Subject: 10x objective for our new laboratory microscope

We build upright microscopes for teaching and routine laboratories, and the new stand needs its own 10x plan objective. We expect to use 10,000 a year.

The stand is fixed. Its turret ports are M25 x 0.75 and take at most 5 mm of thread. The specimen must be in focus 60 mm from the port face, within 0.1 mm, with or without a 0.17 mm cover glass. The 200 mm tube lens takes out no colour, and the eyepieces show a 22 mm field. That whole field should be sharp at one focus setting, without colour fringes, and detail of 1.5 micrometres should be resolved in green light.

Users need at least 9 mm between the objective and the slide. Neighbouring objectives leave room for 30 mm in diameter. Please stay under 110 g, as a heavy turret drifts. The objective goes in and out by hand, without tools, at about 0.3 N m.

It will be treated roughly. Students drive the slide into the front with up to 50 N, and a loose objective can fall 100 mm onto its side on the bench. The image must survive both. Use is indoors, 0 to 40 °C, and the outside is wiped with 70% ethanol. Nobody will soak it.

We aim at a works cost of 60 euros, glass included. That leaves little for fitting by hand, so please keep the adjustments few.

Our works has presses, injection moulding, die casting, milling, lathes, sheet metal work and an assembly room. We buy in optics, plating, anodising, rubber parts, springs, forgings and adhesives.

## Design

## What the stand decides

- **Focal length:** 200 mm / 10 = 20 mm.
- **Aperture:** 1.5 µm is wanted. A numerical aperture (NA) of 0.25 gives 0.61 x 0.55 / 0.25 = 1.34 µm.
- **Beam:** 2 x 20 x 0.25 = 10 mm across where it leaves.
- **Field:** 22 / 10 = 2.2 mm at the specimen. Depth of focus is about 0.55 / 0.25² = 8.8 µm, so the field must be flatter than that.
- **Parfocal distance:** a 0.17 mm cover glass moves the focus out by 0.06 mm. I aim at 59.95 mm without one, which gives 60.01 mm with one.
- **Knock:** a 100 mm fall stopped in about 0.2 mm is 500 g. On the middle lens group, at 9.5 g with its mount, that is 47 N; I take 50 N for it. These are averages: a stop that stiffens like a spring peaks at twice as much.

## Three groups of glass for a flat field

Two positive doublets alone would bend the focus to a radius of roughly 30 mm. At the field's edge that is 1.1² / (2 x 30) = 0.02 mm, over twice the depth of focus. I add a thick front meniscus, hollow toward the specimen, which bends the field less than a thin lens of its power. The last doublet is hollow at the rear, which takes curvature out. The middle doublet also corrects colour for all three groups, since the tube lens won't.

The tip stands 49.4 mm from the shoulder, which leaves 59.95 - 49.4 = 10.55 mm to the specimen. The axial cone is 5.4 mm wide at the tip, where the opening is 7 mm.

## Options weighed

| Choice | Alternative | Why it loses |
|---|---|---|
| Each group bonded in a cell, cells stacked in one bore | Lenses straight in the barrel | Centring a group afterwards would mean pushing on glass |
| Shoulder skimmed last, to the measured focus | No setting | Focus scatter is estimated at 0.08 mm each way; 59.95 - 0.08 = 59.87 mm is out of limits |
| | Adjusting ring | More threaded pieces and a hand setting, against the 60 euro aim |
| Aluminium sleeve over a thin brass barrel | Brass sleeve | 5.6 cm³ weighs 47 g instead of 15 g and breaks the 110 g limit |
| Fixed nose | Sprung nose | Extra pieces and a sliding fit, when the slide must already travel 10.5 mm past focus to touch. Broken slides remain a risk: see the weak spots |

## Clamping metal, not glass

The barrel has an 18 mm bore that ends in a flange. Nose, middle cell, rear cell and spacer tube go in from the rear, and an M22 x 0.5 retainer presses them onto the flange.

With friction of 0.15, 0.5 N m on the retainer gives 500 / (0.08 + 1.88 + 1.22) = 157 N; the terms are pitch, thread and face. A 50 N push on the nose therefore can't open the stack. The front glass lies 0.7 mm behind the tip at its centre, so a flat slide meets brass.

Each lens sits on one seat with 0.1 mm of flexible epoxy around it. Over 20 K a 14 mm lens and its brass cell differ by about 2 µm on the radius, a 2% strain in the bond.

Barrel, cells and spacer tube are all brass. Between 20 and 0 °C, 40 mm of aluminium would shrink 2.5 µm more than the barrel. The clamp stretches the parts by only about 2 µm, so an aluminium stack could come loose. The aluminium retainer costs only about 0.2 µm.

## One group to centre

Nose and rear cell are 17.995 mm h6 in an H6 bore, with 0.005 to 0.027 mm of play. Only the middle cell is adjustable. At 17.8 mm it can move 0.1 mm each way when a 1 mm pin taps it through four radial holes, while the assembler watches a star image. Adjusting one group instead of three serves the cost aim.

Friction on its two faces holds 2 x 0.15 x 157 = 47 N, which is no margin against 50 N. Hard epoxy therefore fills the four 3 mm holes. At 5 MPa the bonds add 4 x 7.07 x 5 = 141 N.

Nose and rear cell, at 15.3 and 16.5 g with their lenses, see 75 and 81 N in the same fall. Friction alone would let them shift within their 0.027 mm of play, so four more plugs lock each of them. That is 141 N of bond against 81 N on average, without counting friction between cells thrown the same way. Peaks of 150 and 162 N would exceed it, so these two cells need 3.5 mm plugs, which hold 192 N, unless a measured knock proves milder.

## Stray light

The rear cell's 10 mm opening is the aperture stop. The stops have lands of only 0.3 mm, because a long bright wall beside the beam would glare. Cells and nose are matt black inside, and the retainer carries a last stop of 10.8 mm.

## Grip and shoulder

The sleeve screws on from the front and stops on the barrel's rim. Tightening the objective also tightens the sleeve. Glue in its thread takes the loosening torque, at under 0.1 MPa. The 27 mm grip band needs 300 / 13.5 = 22 N at its rim for 0.3 N m. The sleeve also hides the epoxy plugs.

The mounting thread is 4.9 mm long with its pilot and relief. The skimmed shoulder ends within 0.08 mm of its place and the rear face is held to 0.02 mm, so it is at most 5.00 mm if the estimated focus scatter holds.

## Materials and processes

Every metal piece is round and thin, and most are held to hundredths. A casting would still need the bores, seats and threads cut, so at 10,000 a year I turn them all.

| Piece | Material | Process | What it asks of the shape |
|---|---|---|---|
| Barrel | Brass C360 | Turned, cross-drilled, part chrome plated | Thread reliefs; bore, flange seat and mounting thread from one end |
| Sleeve | Aluminium 6061-T6 | Turned, anodised | Thread relief; walls that stand soft jaws |
| Nose | Brass C360 | Turned, polished, plated, black inside | Collar, lens bore and seat in one chucking |
| Middle and rear cells | Brass C360 | Turned, black inside | Outside, lens bore and seat in one chucking |
| Spacer tube | Brass C360 | Turned, blackened | Square ends |
| Retainer | Aluminium 6061-T6 | Turned, notched, anodised black | Notches open to the edge |
| Plugs (12) | Cast epoxy | Dispensed and cured in place | 0.2 mm below the barrel's skin |

**Bought:** a coated meniscus, 12 x 7.5 mm, and two coated cemented doublets, 14 x 6 and 14 x 8.5 mm.

## Order of assembly

1. Bond each lens in its cell, centred to the cell's outside while the cement is wet.
2. Slide nose, middle cell, rear cell and spacer tube into the barrel from the rear.
3. Tighten the retainer for good and lock it with lacquer.
4. Tap the middle cell to centre, fill the twelve holes round the three cells, cure, and check the star again.
5. Measure the focus and skim the shoulder.
6. Screw on the sleeve with glue in its thread.

## Check against the brief

| Target | Verdict |
|---|---|
| M25 x 0.75, at most 5 mm | Not shown: 5.00 mm at most, with nothing to spare, on an estimated scatter. Measure the scatter, or shorten the pilot |
| Focus at 60 mm within 0.1 | To be tested: aimed at 59.95 and 60.01 mm, which leaves 0.05 mm for the skim |
| 10x, 1.5 µm | To be tested: 20 mm focal length, 1.34 µm by calculation |
| Flat 22 mm field, no fringes | Not shown: estimates are 5 µm of curvature and 0.55 µm between red and blue images, but these focus about 11 µm beyond green, over the 8.8 µm depth of focus. Allow faint fringes or change the glasses, then test |
| 9 mm to the slide | Met: 10.47 mm at the short end of the focus scatter, and 10.36 mm over a cover glass |
| 30 mm diameter | Met: 27 mm |
| 110 g | Met: under 100 g |
| By hand, 0.3 N m | Met by calculation: 22 N at the grip |
| 50 N on the front | Met for the clamp by calculation: 157 N; the image is to be tested |
| 100 mm fall | Not shown: each cell's plugs hold 141 N against 81 N on average, but 162 N at the peak. Enlarge those at nose and rear cell to 3.5 mm unless a measured knock proves milder, then test |
| 0 to 40 °C, ethanol wipe | To be tested: the stack stays clamped by calculation; bonds and finishes need proof |
| 60 euros | Not costed: lens quotes and work times are needed. Served by one centring adjustment in the barrel and a skim instead of an adjusting ring; three lens centrings at bonding and the eight plugs at nose and rear cell add to it |

**Weak spots, the first two still open; the fall and 50 N tests must be passed before release**

- The fixed nose passes the full 50 N to the slide, which may break and cut a student. The microscope's manual therefore warns of broken glass. If the stand's focus drive has a stop, it is set 2 mm past focus, which halts the slide over 8 mm short of the nose; if it has none, the warning is the only guard, and the drive needs a stop or the nose a spring before release. Which is it on your stand?
- Red and blue focus about 11 µm beyond green, as an achromat does. That exceeds the 8.8 µm depth of focus, so faint fringes may show. Unless you allow them, the doublets need other glasses.
- The field's edge gets an estimated 94% of the light. The retainer's stop takes a small part of the loss, as it clips about 0.1 mm from those bundles.
- The skimmed shoulder is bare brass and can tarnish.
- The plugs must be drilled out for service, and the objective keeps out dust but not liquid.

design.py (build123d, millimetres) builds the pieces and their assembly, and ends with product, the parts list, where each made piece names the folder of its shop programs. Its other words: joins: how the copies of a body hold; order: each copy with the way it comes from, and how far; part_of: the larger machine; in_place: wound, tied or threaded where it sits; yearly: how many are made in a year; spec: the ratings, loads, sizes and flows of such a product; tolerances: datums, sizes and fits that matter, by piece.

FILE: design.py
"""10x/0.25 infinity plan achromat objective, standing on its thread. Turned pieces have their origin in the rear face."""
from math import radians, sqrt, tan

from build123d import *


BREAK, RELIEF = 0.2, 1.2  # broken edges; width of every thread relief
FINE_D, FINE_PITCH = 22, 0.5  # M22 x 0.5 for the retainer
LEAD_IN, FINE_RELIEF_D, FINE_RECESS_D = 0.4, 21.2, 22.2  # its chamfer, and its reliefs outside and inside

# Barrel
MOUNT_D, MOUNT_PITCH, MOUNT_L = 24.9, 0.75, 4.9  # M25 x 0.75 objective thread, 5 long at most; its shoulder seats on the nosepiece
PILOT_D, PILOT_L, MOUNT_CHAMFER = 23.8, 0.4, 0.3
FOCUS_RANGE = 0.08  # the shoulder is skimmed last, to 59.95 from the focus, and ends within this of its place
RIM_D, RIM_T = 26.8, 0.7
REGISTER_L, SLEEVE_THREAD_L, RETAINER_THREAD_L = 3.5, 6, 6.8
BARREL_L, BARREL_CHAMFER = 47.5, 0.5
BORE_D, FLANGE_BORE, FLANGE_T = 18, 16.9, 1.5  # the flange clears the corner radius at the nose's collar
CENTRING_D, CENTRING_COUNT, PLUG_SUNK = 3, 4, 0.2  # holes for the cement round each cell; the middle ring takes the centring pin first

# Sleeve
BAND_D, BAND_L, BAND_BEVEL = 27, 9, 25
SLEEVE_D, SLEEVE_L = 24.6, 46.4
LIP_D, LIP_L, LIP_BORE, LIP_CHAMFER = 19, 2.2, 17, 0.5
MOUTH_D, GUIDE_D, GUIDE_L = 24.3, 20.5, 4
GUIDE_PLAY, MOUTH_PLAY, END_GAP = 0.1, 0.4, 0.4  # thread and guide centre the sleeve, and it seats on the rim alone

# Nose
SHOULDER_TO_TIP = 49.4  # with 10.5 of working distance: the 60 parfocal standard
NOSE_D, TIP_D, OPENING_D, OPENING_T = 16.4, 12, 7, 0.3
COLLAR_L, NOSE_BORE, FRONT_GRIP = 8, 14, 5.5

# Lenses, from the specimen backward: f = 20, NA 0.25, flat and free of colour fringes over 2.2. A positive radius bulges toward the specimen.
# They are ordered centred within 1 minute of arc, with diameters and thicknesses within 0.02 and radii within 0.05%
FRONT_D, FRONT_FACE_D, FRONT_RADII, FRONT_T = 12, 8, (-15.6, -11.4), 7.5  # N-PSK53A
DOUBLET_D = 14
MIDDLE_RADII, MIDDLE_T = (29, -44), 6  # 4 of N-FK51A and 2 of N-SF6, cemented on R-14.5
REAR_RADII, REAR_T, REAR_HOLLOW_D = (17.9, 10.1), 8.5, 11  # 7 of N-LASF44 and 1.5 of N-BK7, cemented on R-71
AIR_GAPS = 9.1, 8.9  # focus 59.95 from the shoulder
APERTURE_D = 10  # 2 x f x NA: the rear cell's opening is the aperture stop
BOND = 0.2  # on the diameter: room to centre a lens, and for a flexible epoxy that gives as the brass grows

# Stack
CELL_PLAY = 0.005  # the least play of nose and rear cell in the barrel
CENTRING_PLAY, SPACER_PLAY = 0.2, 0.1  # the middle cell is shifted to take out coma
SPACER_BORE, TUBE_L = 15, 5
MIDDLE_L, MIDDLE_STOP_D, SKIRT_BORE, LENS_GRIP = 10, 13, 15.6, 4
STOP_D, STOP_Z = 10.8, 2
RETAINER_L, NOTCH_DEPTH = 4, 1
STOP_LAND = 0.3  # every stop is a thin edge, against glare
NOTCH_W, NOTCH_R, NOTCH_ANGLE = 1, 10, -40  # for a pin spanner


def sag(radius, d):
    """How far a lens face lies behind its vertex at the diameter d."""
    return radius * (1 - sqrt(1 - (d / 2 / radius) ** 2))


# Heights above the barrel's rear face
SLEEVE_Z = MOUNT_L + RIM_T
REGISTER_TOP = SLEEVE_Z + REGISTER_L
THREAD_TOP = REGISTER_TOP + SLEEVE_THREAD_L
BORE_Z = RETAINER_THREAD_L + RELIEF
TIP_Z = MOUNT_L + SHOULDER_TO_TIP
FLANGE_Z = BARREL_L - FLANGE_T
NOSE_Z = FLANGE_Z - COLLAR_L
MIDDLE_Z = NOSE_Z - MIDDLE_L
CENTRING_Z = MIDDLE_Z + MIDDLE_L / 2
TUBE_Z = STOP_Z + RETAINER_L
REAR_Z = TUBE_Z + TUBE_L
LOCKING_Z = (REAR_Z + MIDDLE_Z) / 2, NOSE_Z + COLLAR_L / 2  # the cement holes of rear cell and nose
FRONT_LENS_Z = TIP_Z - OPENING_T + sag(FRONT_RADII[0], OPENING_D) - FRONT_T
MIDDLE_LENS_Z = FRONT_LENS_Z - AIR_GAPS[0] - MIDDLE_T
REAR_LENS_Z = MIDDLE_LENS_Z - AIR_GAPS[1] - REAR_T

# Sizes that follow
FINE_CORE = FINE_D - FINE_PITCH
BARREL_D, REGISTER_D = GUIDE_D - GUIDE_PLAY, MOUTH_D - MOUTH_PLAY
BEVEL_TOP = BAND_L + (BAND_D - SLEEVE_D) / 2 * tan(radians(BAND_BEVEL))
CONE_TOP = SLEEVE_L - LIP_L
CONE_FOOT = CONE_TOP - (SLEEVE_D - LIP_D) / 2
MOUTH_L = REGISTER_L + END_GAP
RECESS_TOP = MOUTH_L + SLEEVE_THREAD_L + RELIEF
SLEEVE_FLOOR = BARREL_L + END_GAP - SLEEVE_Z
GUIDE_Z = SLEEVE_FLOOR - GUIDE_L
CELL_D, MIDDLE_D, SPACER_D = BORE_D - CELL_PLAY, BORE_D - CENTRING_PLAY, BORE_D - SPACER_PLAY
NOSE_L, REAR_L = TIP_Z - NOSE_Z, MIDDLE_Z - REAR_Z
NOSE_CONE = (NOSE_D - TIP_D) / 2
FRONT_BEVEL = (FRONT_D - FRONT_FACE_D) / 2
NOSE_SEAT = NOSE_L - OPENING_T
MIDDLE_SEAT = MIDDLE_LENS_Z + MIDDLE_T - sag(MIDDLE_RADII[0], MIDDLE_STOP_D) - MIDDLE_Z
REAR_SEAT = REAR_LENS_Z - sag(REAR_RADII[1], REAR_HOLLOW_D) - REAR_Z
STOP_CONE = (SPACER_BORE - STOP_D) / 2
MIDDLE_CONE, REAR_CONE = MIDDLE_L - MIDDLE_SEAT - STOP_LAND, REAR_SEAT - STOP_LAND


def section(*corners):
    """Half section of a round piece, from (diameter, height) corners, closed along the axis."""
    with BuildSketch(Plane.XZ) as half:
        Polygon((0, corners[0][1]), *[(d / 2, z) for d, z in corners], (0, corners[-1][1]), align=None)
    return half.sketch


def rims(builder, *places):
    """The circular edges at (diameter, height)."""
    circles = builder.edges().filter_by(GeomType.CIRCLE)
    return [e for e in circles for d, z in places if abs(2 * e.radius - d) + abs(e.arc_center.Z - z) < 1e-3]


def make_barrel():
    relief_z = MOUNT_L - RELIEF
    with BuildPart() as barrel:
        # Pilot, mounting thread, its relief and the rim
        revolve(section((PILOT_D, 0), (PILOT_D, PILOT_L), (MOUNT_D, PILOT_L + MOUNT_CHAMFER), (MOUNT_D, relief_z),
                        (PILOT_D, relief_z), (PILOT_D, MOUNT_L), (RIM_D, MOUNT_L), (RIM_D, SLEEVE_Z)))
        # Register, relief, sleeve thread and tube
        revolve(section((REGISTER_D, SLEEVE_Z), (REGISTER_D, REGISTER_TOP), (FINE_RELIEF_D, REGISTER_TOP),
                        (FINE_RELIEF_D, REGISTER_TOP + RELIEF), (FINE_D, REGISTER_TOP + RELIEF), (FINE_D, THREAD_TOP),
                        (BARREL_D, THREAD_TOP), (BARREL_D, BARREL_L)))
        # Retainer thread, its relief, cell bore and flange
        revolve(section((FINE_D, 0), (FINE_D, RETAINER_THREAD_L), (FINE_RECESS_D, RETAINER_THREAD_L),
                        (FINE_RECESS_D, BORE_Z), (BORE_D, BORE_Z), (BORE_D, FLANGE_Z),
                        (FLANGE_BORE, FLANGE_Z), (FLANGE_BORE, BARREL_L)), mode=Mode.SUBTRACT)
        chamfer(rims(barrel, (PILOT_D, 0), (RIM_D, MOUNT_L), (REGISTER_D, REGISTER_TOP)), BREAK)
        chamfer(rims(barrel, (FINE_D, THREAD_TOP), (BORE_D, BORE_Z)), LEAD_IN)
        chamfer(rims(barrel, (BARREL_D, BARREL_L)), BARREL_CHAMFER)
        with Locations(*[(0, 0, z) for z in (CENTRING_Z, *LOCKING_Z)]), PolarLocations(BARREL_D / 2, CENTRING_COUNT):
            Cylinder(CENTRING_D / 2, BARREL_D - FLANGE_BORE, rotation=(0, 90, 0), mode=Mode.SUBTRACT)
    return barrel.part


def make_sleeve():
    with BuildPart() as sleeve:
        # Grip band, body, cone and lip
        revolve(section((BAND_D, 0), (BAND_D, BAND_L), (SLEEVE_D, BEVEL_TOP), (SLEEVE_D, CONE_FOOT),
                        (LIP_D, CONE_TOP), (LIP_D, SLEEVE_L)))
        # Mouth, thread and its relief
        revolve(section((MOUTH_D, 0), (MOUTH_D, MOUTH_L), (FINE_D, MOUTH_L), (FINE_D, RECESS_TOP - RELIEF),
                        (FINE_RECESS_D, RECESS_TOP - RELIEF), (FINE_RECESS_D, RECESS_TOP)), mode=Mode.SUBTRACT)
        # Bore, the guide that steadies the front on the barrel, and the lip
        revolve(section((FINE_CORE, RECESS_TOP), (FINE_CORE, GUIDE_Z - (FINE_CORE - GUIDE_D) / 2), (GUIDE_D, GUIDE_Z),
                        (GUIDE_D, SLEEVE_FLOOR), (LIP_BORE, SLEEVE_FLOOR), (LIP_BORE, SLEEVE_L)), mode=Mode.SUBTRACT)
        chamfer(rims(sleeve, (GUIDE_D, SLEEVE_FLOOR)), BARREL_CHAMFER)
        chamfer(rims(sleeve, (LIP_D, SLEEVE_L)), LIP_CHAMFER)
        chamfer(rims(sleeve, (BAND_D, 0), (MOUTH_D, 0)), BREAK)
    return sleeve.part


def make_nose():
    lens_bore, mouth = FRONT_D + BOND, NOSE_SEAT - FRONT_GRIP
    with BuildPart() as nose:
        revolve(section((CELL_D, 0), (CELL_D, COLLAR_L), (NOSE_D, COLLAR_L), (NOSE_D, NOSE_L)))
        chamfer(rims(nose, (NOSE_D, NOSE_L)), NOSE_CONE)
        # Funnel, lens bore, seat and opening
        revolve(section((NOSE_BORE, 0), (NOSE_BORE, mouth - (NOSE_BORE - lens_bore) / 2), (lens_bore, mouth),
                        (lens_bore, NOSE_SEAT), (OPENING_D, NOSE_SEAT), (OPENING_D, NOSE_L)), mode=Mode.SUBTRACT)
        chamfer(rims(nose, (lens_bore, NOSE_SEAT)), FRONT_BEVEL - BREAK)
        chamfer(rims(nose, (CELL_D, 0), (CELL_D, COLLAR_L)), BREAK)
    return nose.part


def make_middle_cell():
    lens_bore, mouth = DOUBLET_D + BOND, MIDDLE_SEAT - LENS_GRIP
    with BuildPart() as cell:
        revolve(section((MIDDLE_D, 0), (MIDDLE_D, MIDDLE_L)))
        # Skirt, lens bore and seat; the doublet goes in from the rear
        revolve(section((SKIRT_BORE, 0), (SKIRT_BORE, mouth - (SKIRT_BORE - lens_bore) / 2), (lens_bore, mouth),
                        (lens_bore, MIDDLE_SEAT), (MIDDLE_STOP_D, MIDDLE_SEAT), (MIDDLE_STOP_D, MIDDLE_L)), mode=Mode.SUBTRACT)
        chamfer(rims(cell, (MIDDLE_STOP_D, MIDDLE_L)), MIDDLE_CONE)
        chamfer(rims(cell, (MIDDLE_D, 0), (MIDDLE_D, MIDDLE_L)), BREAK)
    return cell.part


def make_rear_cell():
    lens_bore, mouth = DOUBLET_D + BOND, REAR_SEAT + LENS_GRIP
    with BuildPart() as cell:
        revolve(section((CELL_D, 0), (CELL_D, REAR_L)))
        # Aperture stop, seat, lens bore and skirt; the doublet goes in from the front
        revolve(section((APERTURE_D, 0), (APERTURE_D, REAR_SEAT), (lens_bore, REAR_SEAT), (lens_bore, mouth),
                        (SKIRT_BORE, mouth + (SKIRT_BORE - lens_bore) / 2), (SKIRT_BORE, REAR_L)), mode=Mode.SUBTRACT)
        chamfer(rims(cell, (APERTURE_D, REAR_SEAT)), REAR_CONE)
        chamfer(rims(cell, (CELL_D, 0), (CELL_D, REAR_L)), BREAK)
    return cell.part


def make_spacer_tube():
    with BuildPart() as tube:
        with BuildSketch():
            Circle(SPACER_D / 2)
            Circle(SPACER_BORE / 2, mode=Mode.SUBTRACT)
        extrude(amount=TUBE_L)
        chamfer(rims(tube, (SPACER_D, 0), (SPACER_D, TUBE_L)), BREAK)
    return tube.part


def make_retainer():
    with BuildPart() as retainer:
        revolve(section((FINE_D, 0), (FINE_D, RETAINER_L)))
        # The stop: a short land that opens toward the lenses
        revolve(section((STOP_D, 0), (STOP_D, STOP_LAND), (SPACER_BORE, STOP_LAND + STOP_CONE),
                        (SPACER_BORE, RETAINER_L)), mode=Mode.SUBTRACT)
        chamfer(rims(retainer, (FINE_D, 0), (FINE_D, RETAINER_L)), LEAD_IN)
        with BuildSketch():
            with PolarLocations(FINE_D / 2, 2):
                SlotCenterToCenter(FINE_D - 2 * NOTCH_R, NOTCH_W)
        extrude(amount=NOTCH_DEPTH, mode=Mode.SUBTRACT)
    return retainer.part


def plug_on(cell_d):
    """Origin on the cell's axis. The epoxy also creeps a little round the cell."""
    with BuildPart() as plug:
        with BuildSketch():
            Circle(CENTRING_D / 2)
        extrude(amount=BARREL_D / 2 - PLUG_SUNK)
        Cylinder(cell_d / 2, MIDDLE_L, rotation=(0, 90, 0), mode=Mode.SUBTRACT)
    return plug.part


def make_plug():
    return plug_on(MIDDLE_D)


def make_locking_plug():
    return plug_on(CELL_D)


def lens(d, bevel, thickness, radii, front_d, rear_d):
    """Rear vertex at the origin. Each face is a sphere out to its own diameter, and flat from there to the bevel."""
    front, rear = thickness - sag(radii[0], front_d), -sag(radii[1], rear_d)
    edge = [(rear_d / 2, rear), (d / 2 - BREAK, rear), (d / 2, rear + BREAK),
            (d / 2, front - bevel), (d / 2 - bevel, front), (front_d / 2, front)]
    with BuildPart() as glass:
        with BuildSketch(Plane.XZ):
            with BuildLine():
                RadiusArc((0, 0), edge[0], radii[1])
                Polyline(*dict.fromkeys(edge))
                RadiusArc((0, thickness), edge[-1], radii[0])
                Line((0, 0), (0, thickness))
            make_face()
        revolve()
    return glass.part


def make_front_lens():
    return lens(FRONT_D, FRONT_BEVEL, FRONT_T, FRONT_RADII, OPENING_D, FRONT_D - 2 * BREAK)


def make_middle_doublet():
    return lens(DOUBLET_D, BREAK, MIDDLE_T, MIDDLE_RADII, DOUBLET_D - 2 * BREAK, DOUBLET_D - 2 * BREAK)


def make_rear_doublet():
    return lens(DOUBLET_D, BREAK, REAR_T, REAR_RADII, DOUBLET_D - 2 * BREAK, REAR_HOLLOW_D)


if __name__ == "__main__":
    plug, locking_plug = make_plug(), make_locking_plug()
    holes = [Pos(0, 0, CENTRING_Z) * place * Rot(0, 90, 0) for place in PolarLocations(0, CENTRING_COUNT)]
    locking_holes = [Pos(0, 0, z - CENTRING_Z) * hole for z in LOCKING_Z for hole in holes]
    assembly = Compound(children=[
        Location() * make_barrel(),  # Barrel-1
        Location((0, 0, SLEEVE_Z)) * make_sleeve(),  # Sleeve-1
        Location((0, 0, NOSE_Z)) * make_nose(),  # Nose-1
        Location((0, 0, MIDDLE_Z)) * make_middle_cell(),  # Middle cell-1
        Location((0, 0, REAR_Z)) * make_rear_cell(),  # Rear cell-1
        Location((0, 0, TUBE_Z)) * make_spacer_tube(),  # Spacer tube-1
        Location((0, 0, STOP_Z), (0, 0, NOTCH_ANGLE)) * make_retainer(),  # Retainer-1
        Location((0, 0, FRONT_LENS_Z)) * make_front_lens(),  # Front lens-1
        Location((0, 0, MIDDLE_LENS_Z)) * make_middle_doublet(),  # Middle doublet-1
        Location((0, 0, REAR_LENS_Z)) * make_rear_doublet(),  # Rear doublet-1
        *[hole * plug for hole in holes],  # Plug
        *[hole * locking_plug for hole in locking_holes],  # Locking plug
    ])


def thread(male, d, pitch, start, end):
    return {"male": male, "d": d, "pitch": pitch, "from": [0, 0, start], "to": [0, 0, end]}


def held(datums, *features):
    return {"general": "ISO 2768-fH", "datums": [[r, 0, z] for r, z in datums], "features": list(features)}


def fit(d, z, grade):
    return {"at": [d / 2, 0, z], "size": grade, "position": 0.025}


def seat(r, z, within=0.02):
    """A face that sets an air gap or the parfocal distance."""
    return {"at": [r, 0, z], "place": within}


BRASS, ALUMINIUM = "brass C360", "aluminium 6061-T6"
PLUGS = [f"Plug-{n + 1}" for n in range(CENTRING_COUNT)]
LOCKED = ["Rear cell-1"] * CENTRING_COUNT + ["Nose-1"] * CENTRING_COUNT  # what each locking plug holds
LOCKING_PLUGS = {f"Locking plug-{n + 1}": cell for n, cell in enumerate(LOCKED)}
MATT_BLACK = "#16181b paint"
FRONT, REAR = [0, 0, 1], [0, 0, -1]
FLANGE_R = (FLANGE_BORE + CELL_D) / 4 - BREAK / 2  # where the nose bears on the flange
FACE_R = (SKIRT_BORE + MIDDLE_D) / 4  # where the cells bear on each other
GRIP = [BAND_D / 2, 0, SLEEVE_Z + BAND_L / 2]
SEAT = ["friction of the mounting thread", "the barrel's shoulder on the microscope's nosepiece, tightened by hand"]
PORT_LEAD_IN = 0.6  # how far the thread enters a countersunk nosepiece before it catches
SEATED = round((MOUNT_L - PILOT_L - PORT_LEAD_IN) / MOUNT_PITCH * 360)  # degrees from there to the shoulder

product = {
    "name": "10x/0.25 infinity plan achromat microscope objective",
    "yearly": 10000,
    "part_of": "microscope",
    "pieces": {
        # Brass is the mounting thread and shoulder, chrome the retainer thread; rim, pilot and tube are chrome too, and the cell bore is bare
        "Barrel": {"folder": "barrel", "material": BRASS, "finish": "brass", "inside": "chrome", "threads": [
            thread(True, MOUNT_D, MOUNT_PITCH, PILOT_L, MOUNT_L - RELIEF),
            thread(True, FINE_D, FINE_PITCH, REGISTER_TOP + RELIEF, THREAD_TOP),
            thread(False, FINE_D, FINE_PITCH, 0, RETAINER_THREAD_L)]},
        "Sleeve": {"folder": "sleeve", "material": ALUMINIUM, "finish": "#665c52 anodised aluminium",
                   "threads": [thread(False, FINE_D, FINE_PITCH, MOUTH_L, RECESS_TOP - RELIEF)]},
        "Nose": {"folder": "nose", "material": BRASS, "finish": "chrome", "inside": MATT_BLACK},  # its collar stays bare
        "Middle cell": {"folder": "middle_cell", "material": BRASS, "finish": "brass", "inside": MATT_BLACK},
        "Rear cell": {"folder": "rear_cell", "material": BRASS, "finish": MATT_BLACK},  # its outside diameter and ends stay bare
        # Brass like the barrel, so that the stack stays tight in the cold
        "Spacer tube": {"folder": "spacer_tube", "material": BRASS, "finish": "#16181b blackened brass"},
        "Retainer": {"folder": "retainer", "material": ALUMINIUM, "finish": "#16181b anodised aluminium",
                     "threads": [thread(True, FINE_D, FINE_PITCH, 0, RETAINER_L)]},
        "Plug": {"folder": "plug", "material": "cast epoxy", "finish": "black plastic"},
        "Locking plug": {"folder": "locking_plug", "material": "cast epoxy", "finish": "black plastic"},
        "Front lens": {"bought": "coated meniscus lens 12 x 7.5, N-PSK53A", "material": "glass", "finish": "clear", "grams": 2.8},
        # Each doublet is two cemented glasses, drawn as one solid
        "Middle doublet": {"bought": "coated cemented doublet lens 14 x 6, N-FK51A and N-SF6", "material": "glass", "finish": "clear", "grams": 2.9},
        "Rear doublet": {"bought": "coated cemented doublet lens 14 x 8.5, N-LASF44 and N-BK7", "material": "glass", "finish": "clear", "grams": 5.3},
    },
    "joins": [
        ["Front lens-1", "Nose-1", "glue"], ["Middle doublet-1", "Middle cell-1", "glue"], ["Rear doublet-1", "Rear cell-1", "glue"],
        ["Sleeve-1", "Barrel-1", "glue"],  # screwed against the rim, with glue in the thread
        ["Retainer-1", "Barrel-1", "glue"],  # its thread clamps the stack; the glue is a spot of locking lacquer
        *[[name, other, "glue"] for name in PLUGS for other in ("Barrel-1", "Middle cell-1")],  # hard epoxy locks the centring
        *[[name, other, "glue"] for name, cell in LOCKING_PLUGS.items() for other in ("Barrel-1", cell)],  # and the other two cells
    ],
    "order": [
        # Each lens is centred to its cell's outside within 0.005, on an autocollimator, while the cement is wet
        {"group": "front", "steps": [{"put": ["Nose-1"]}, {"put": ["Front lens-1"], "from": REAR, "travel": 15}]},
        {"group": "middle", "steps": [{"put": ["Middle cell-1"]}, {"put": ["Middle doublet-1"], "from": REAR, "travel": 15}]},
        {"group": "rear", "steps": [{"put": ["Rear cell-1"]}, {"put": ["Rear doublet-1"], "from": FRONT, "travel": 20}]},
        {"put": ["Barrel-1"]},
        # Each goes down the bore on a tubular pusher that bears all round its rim
        *[{"put": [name], "from": REAR, "travel": 60} for name in ("@front", "@middle", "@rear", "Spacer tube-1")],
        # Tightened to 0.5 N m for good; only then is the middle cell tapped to centre, through the holes, on a star image
        {"put": ["Retainer-1"], "from": REAR, "travel": 10},
        # A paste that doesn't run, so all twelve cure at once. The star is checked again, and the shoulder is skimmed to the focus
        {"put": [*PLUGS, *LOCKING_PLUGS], "in_place": "poured"},
        {"put": ["Sleeve-1"], "from": FRONT, "travel": 55},
    ],
    "tolerances": {
        "Barrel": held([(FLANGE_R, FLANGE_Z), (BORE_D / 2, REAR_Z)],
                       fit(BORE_D, REAR_Z, "H6"), fit(BARREL_D, FLANGE_Z, "h8"),
                       {"at": [MOUNT_D / 2, 0, MOUNT_L / 2], "position": 0.025},
                       seat(MOUNT_D / 2 + 0.4, MOUNT_L, FOCUS_RANGE), seat((PILOT_D + FINE_D) / 4, 0)),
        "Sleeve": held([((BAND_D + MOUTH_D) / 4, 0), (GUIDE_D / 2, GUIDE_Z + GUIDE_L / 2)],
                       fit(GUIDE_D, GUIDE_Z + GUIDE_L / 2, "H8"), fit(MOUTH_D, MOUTH_L / 2, "H10")),
        "Nose": held([(FLANGE_R, COLLAR_L), (CELL_D / 2, COLLAR_L / 2)],
                     fit(CELL_D, COLLAR_L / 2, "h6"), fit(FRONT_D + BOND, NOSE_SEAT - 2 * FRONT_BEVEL, "H9"),
                     seat(FACE_R, 0), seat(FRONT_FACE_D / 2, NOSE_SEAT)),
        "Middle cell": held([(FACE_R, 0), (MIDDLE_D / 2, MIDDLE_L / 2)],
                            fit(MIDDLE_D, MIDDLE_L / 2, "h9"), fit(DOUBLET_D + BOND, MIDDLE_SEAT - LENS_GRIP / 2, "H9"),
                            seat(FACE_R, MIDDLE_L), seat(MIDDLE_STOP_D / 2 + 0.1, MIDDLE_SEAT)),
        "Rear cell": held([(FACE_R, REAR_L), (CELL_D / 2, REAR_L / 2)],
                          fit(CELL_D, REAR_L / 2, "h6"), fit(DOUBLET_D + BOND, REAR_SEAT + LENS_GRIP / 2, "H9"),
                          seat(MIDDLE_STOP_D / 2, REAR_SEAT)),
        "Spacer tube": held([(FACE_R, TUBE_L), (SPACER_D / 2, TUBE_L / 2)], fit(SPACER_D, TUBE_L / 2, "h9")),
    },
    "spec": {
        "size": [BAND_D, BAND_D, TIP_Z], "grams": 90,
        "mates": [["Barrel-1", "M25 objective"]],
        "wetted": [], "meets": ["ethanol"], "range_c": [0, 40], "celsius": [0, 40],
        "loads": [{"on": "Nose-1", "newtons": 50, "way": REAR},  # an estimate: the slide is driven into the nose
                  # A knock of 500 g on each cell with its lens: a fall of 100 on its side
                  {"on": "Nose-1", "newtons": 75, "way": [1, 0, 0]},
                  {"on": "Middle cell-1", "newtons": 50, "way": [1, 0, 0]},
                  {"on": "Rear cell-1", "newtons": 81, "way": [1, 0, 0]}],
        "acts": [
            {"act": "lift", "mate": "bench", "from": 0, "to": 50, "grip": "Sleeve-1", "at": GRIP,
             "by": ["weight"], "curve": [[0, 0], [1, 0.9], [50, 0.9]], "source": "worked"},
            {"act": "screw into the nosepiece", "mate": "M25 nosepiece", "from": 0, "to": SEATED, "grip": "Sleeve-1", "at": GRIP,
             "by": SEAT, "curve": [[0, 5], [SEATED - 5, 10], [SEATED, 300]], "source": "estimate: finger-tight, 200 to 500 N mm"},
            {"act": "unscrew from the nosepiece", "mate": "M25 nosepiece", "from": SEATED, "to": 0, "grip": "Sleeve-1", "at": GRIP,
             "by": SEAT, "curve": [[SEATED, 250], [SEATED - 5, 10], [0, 5]], "source": "estimate: a little under the seating torque"},
        ],
    },
}
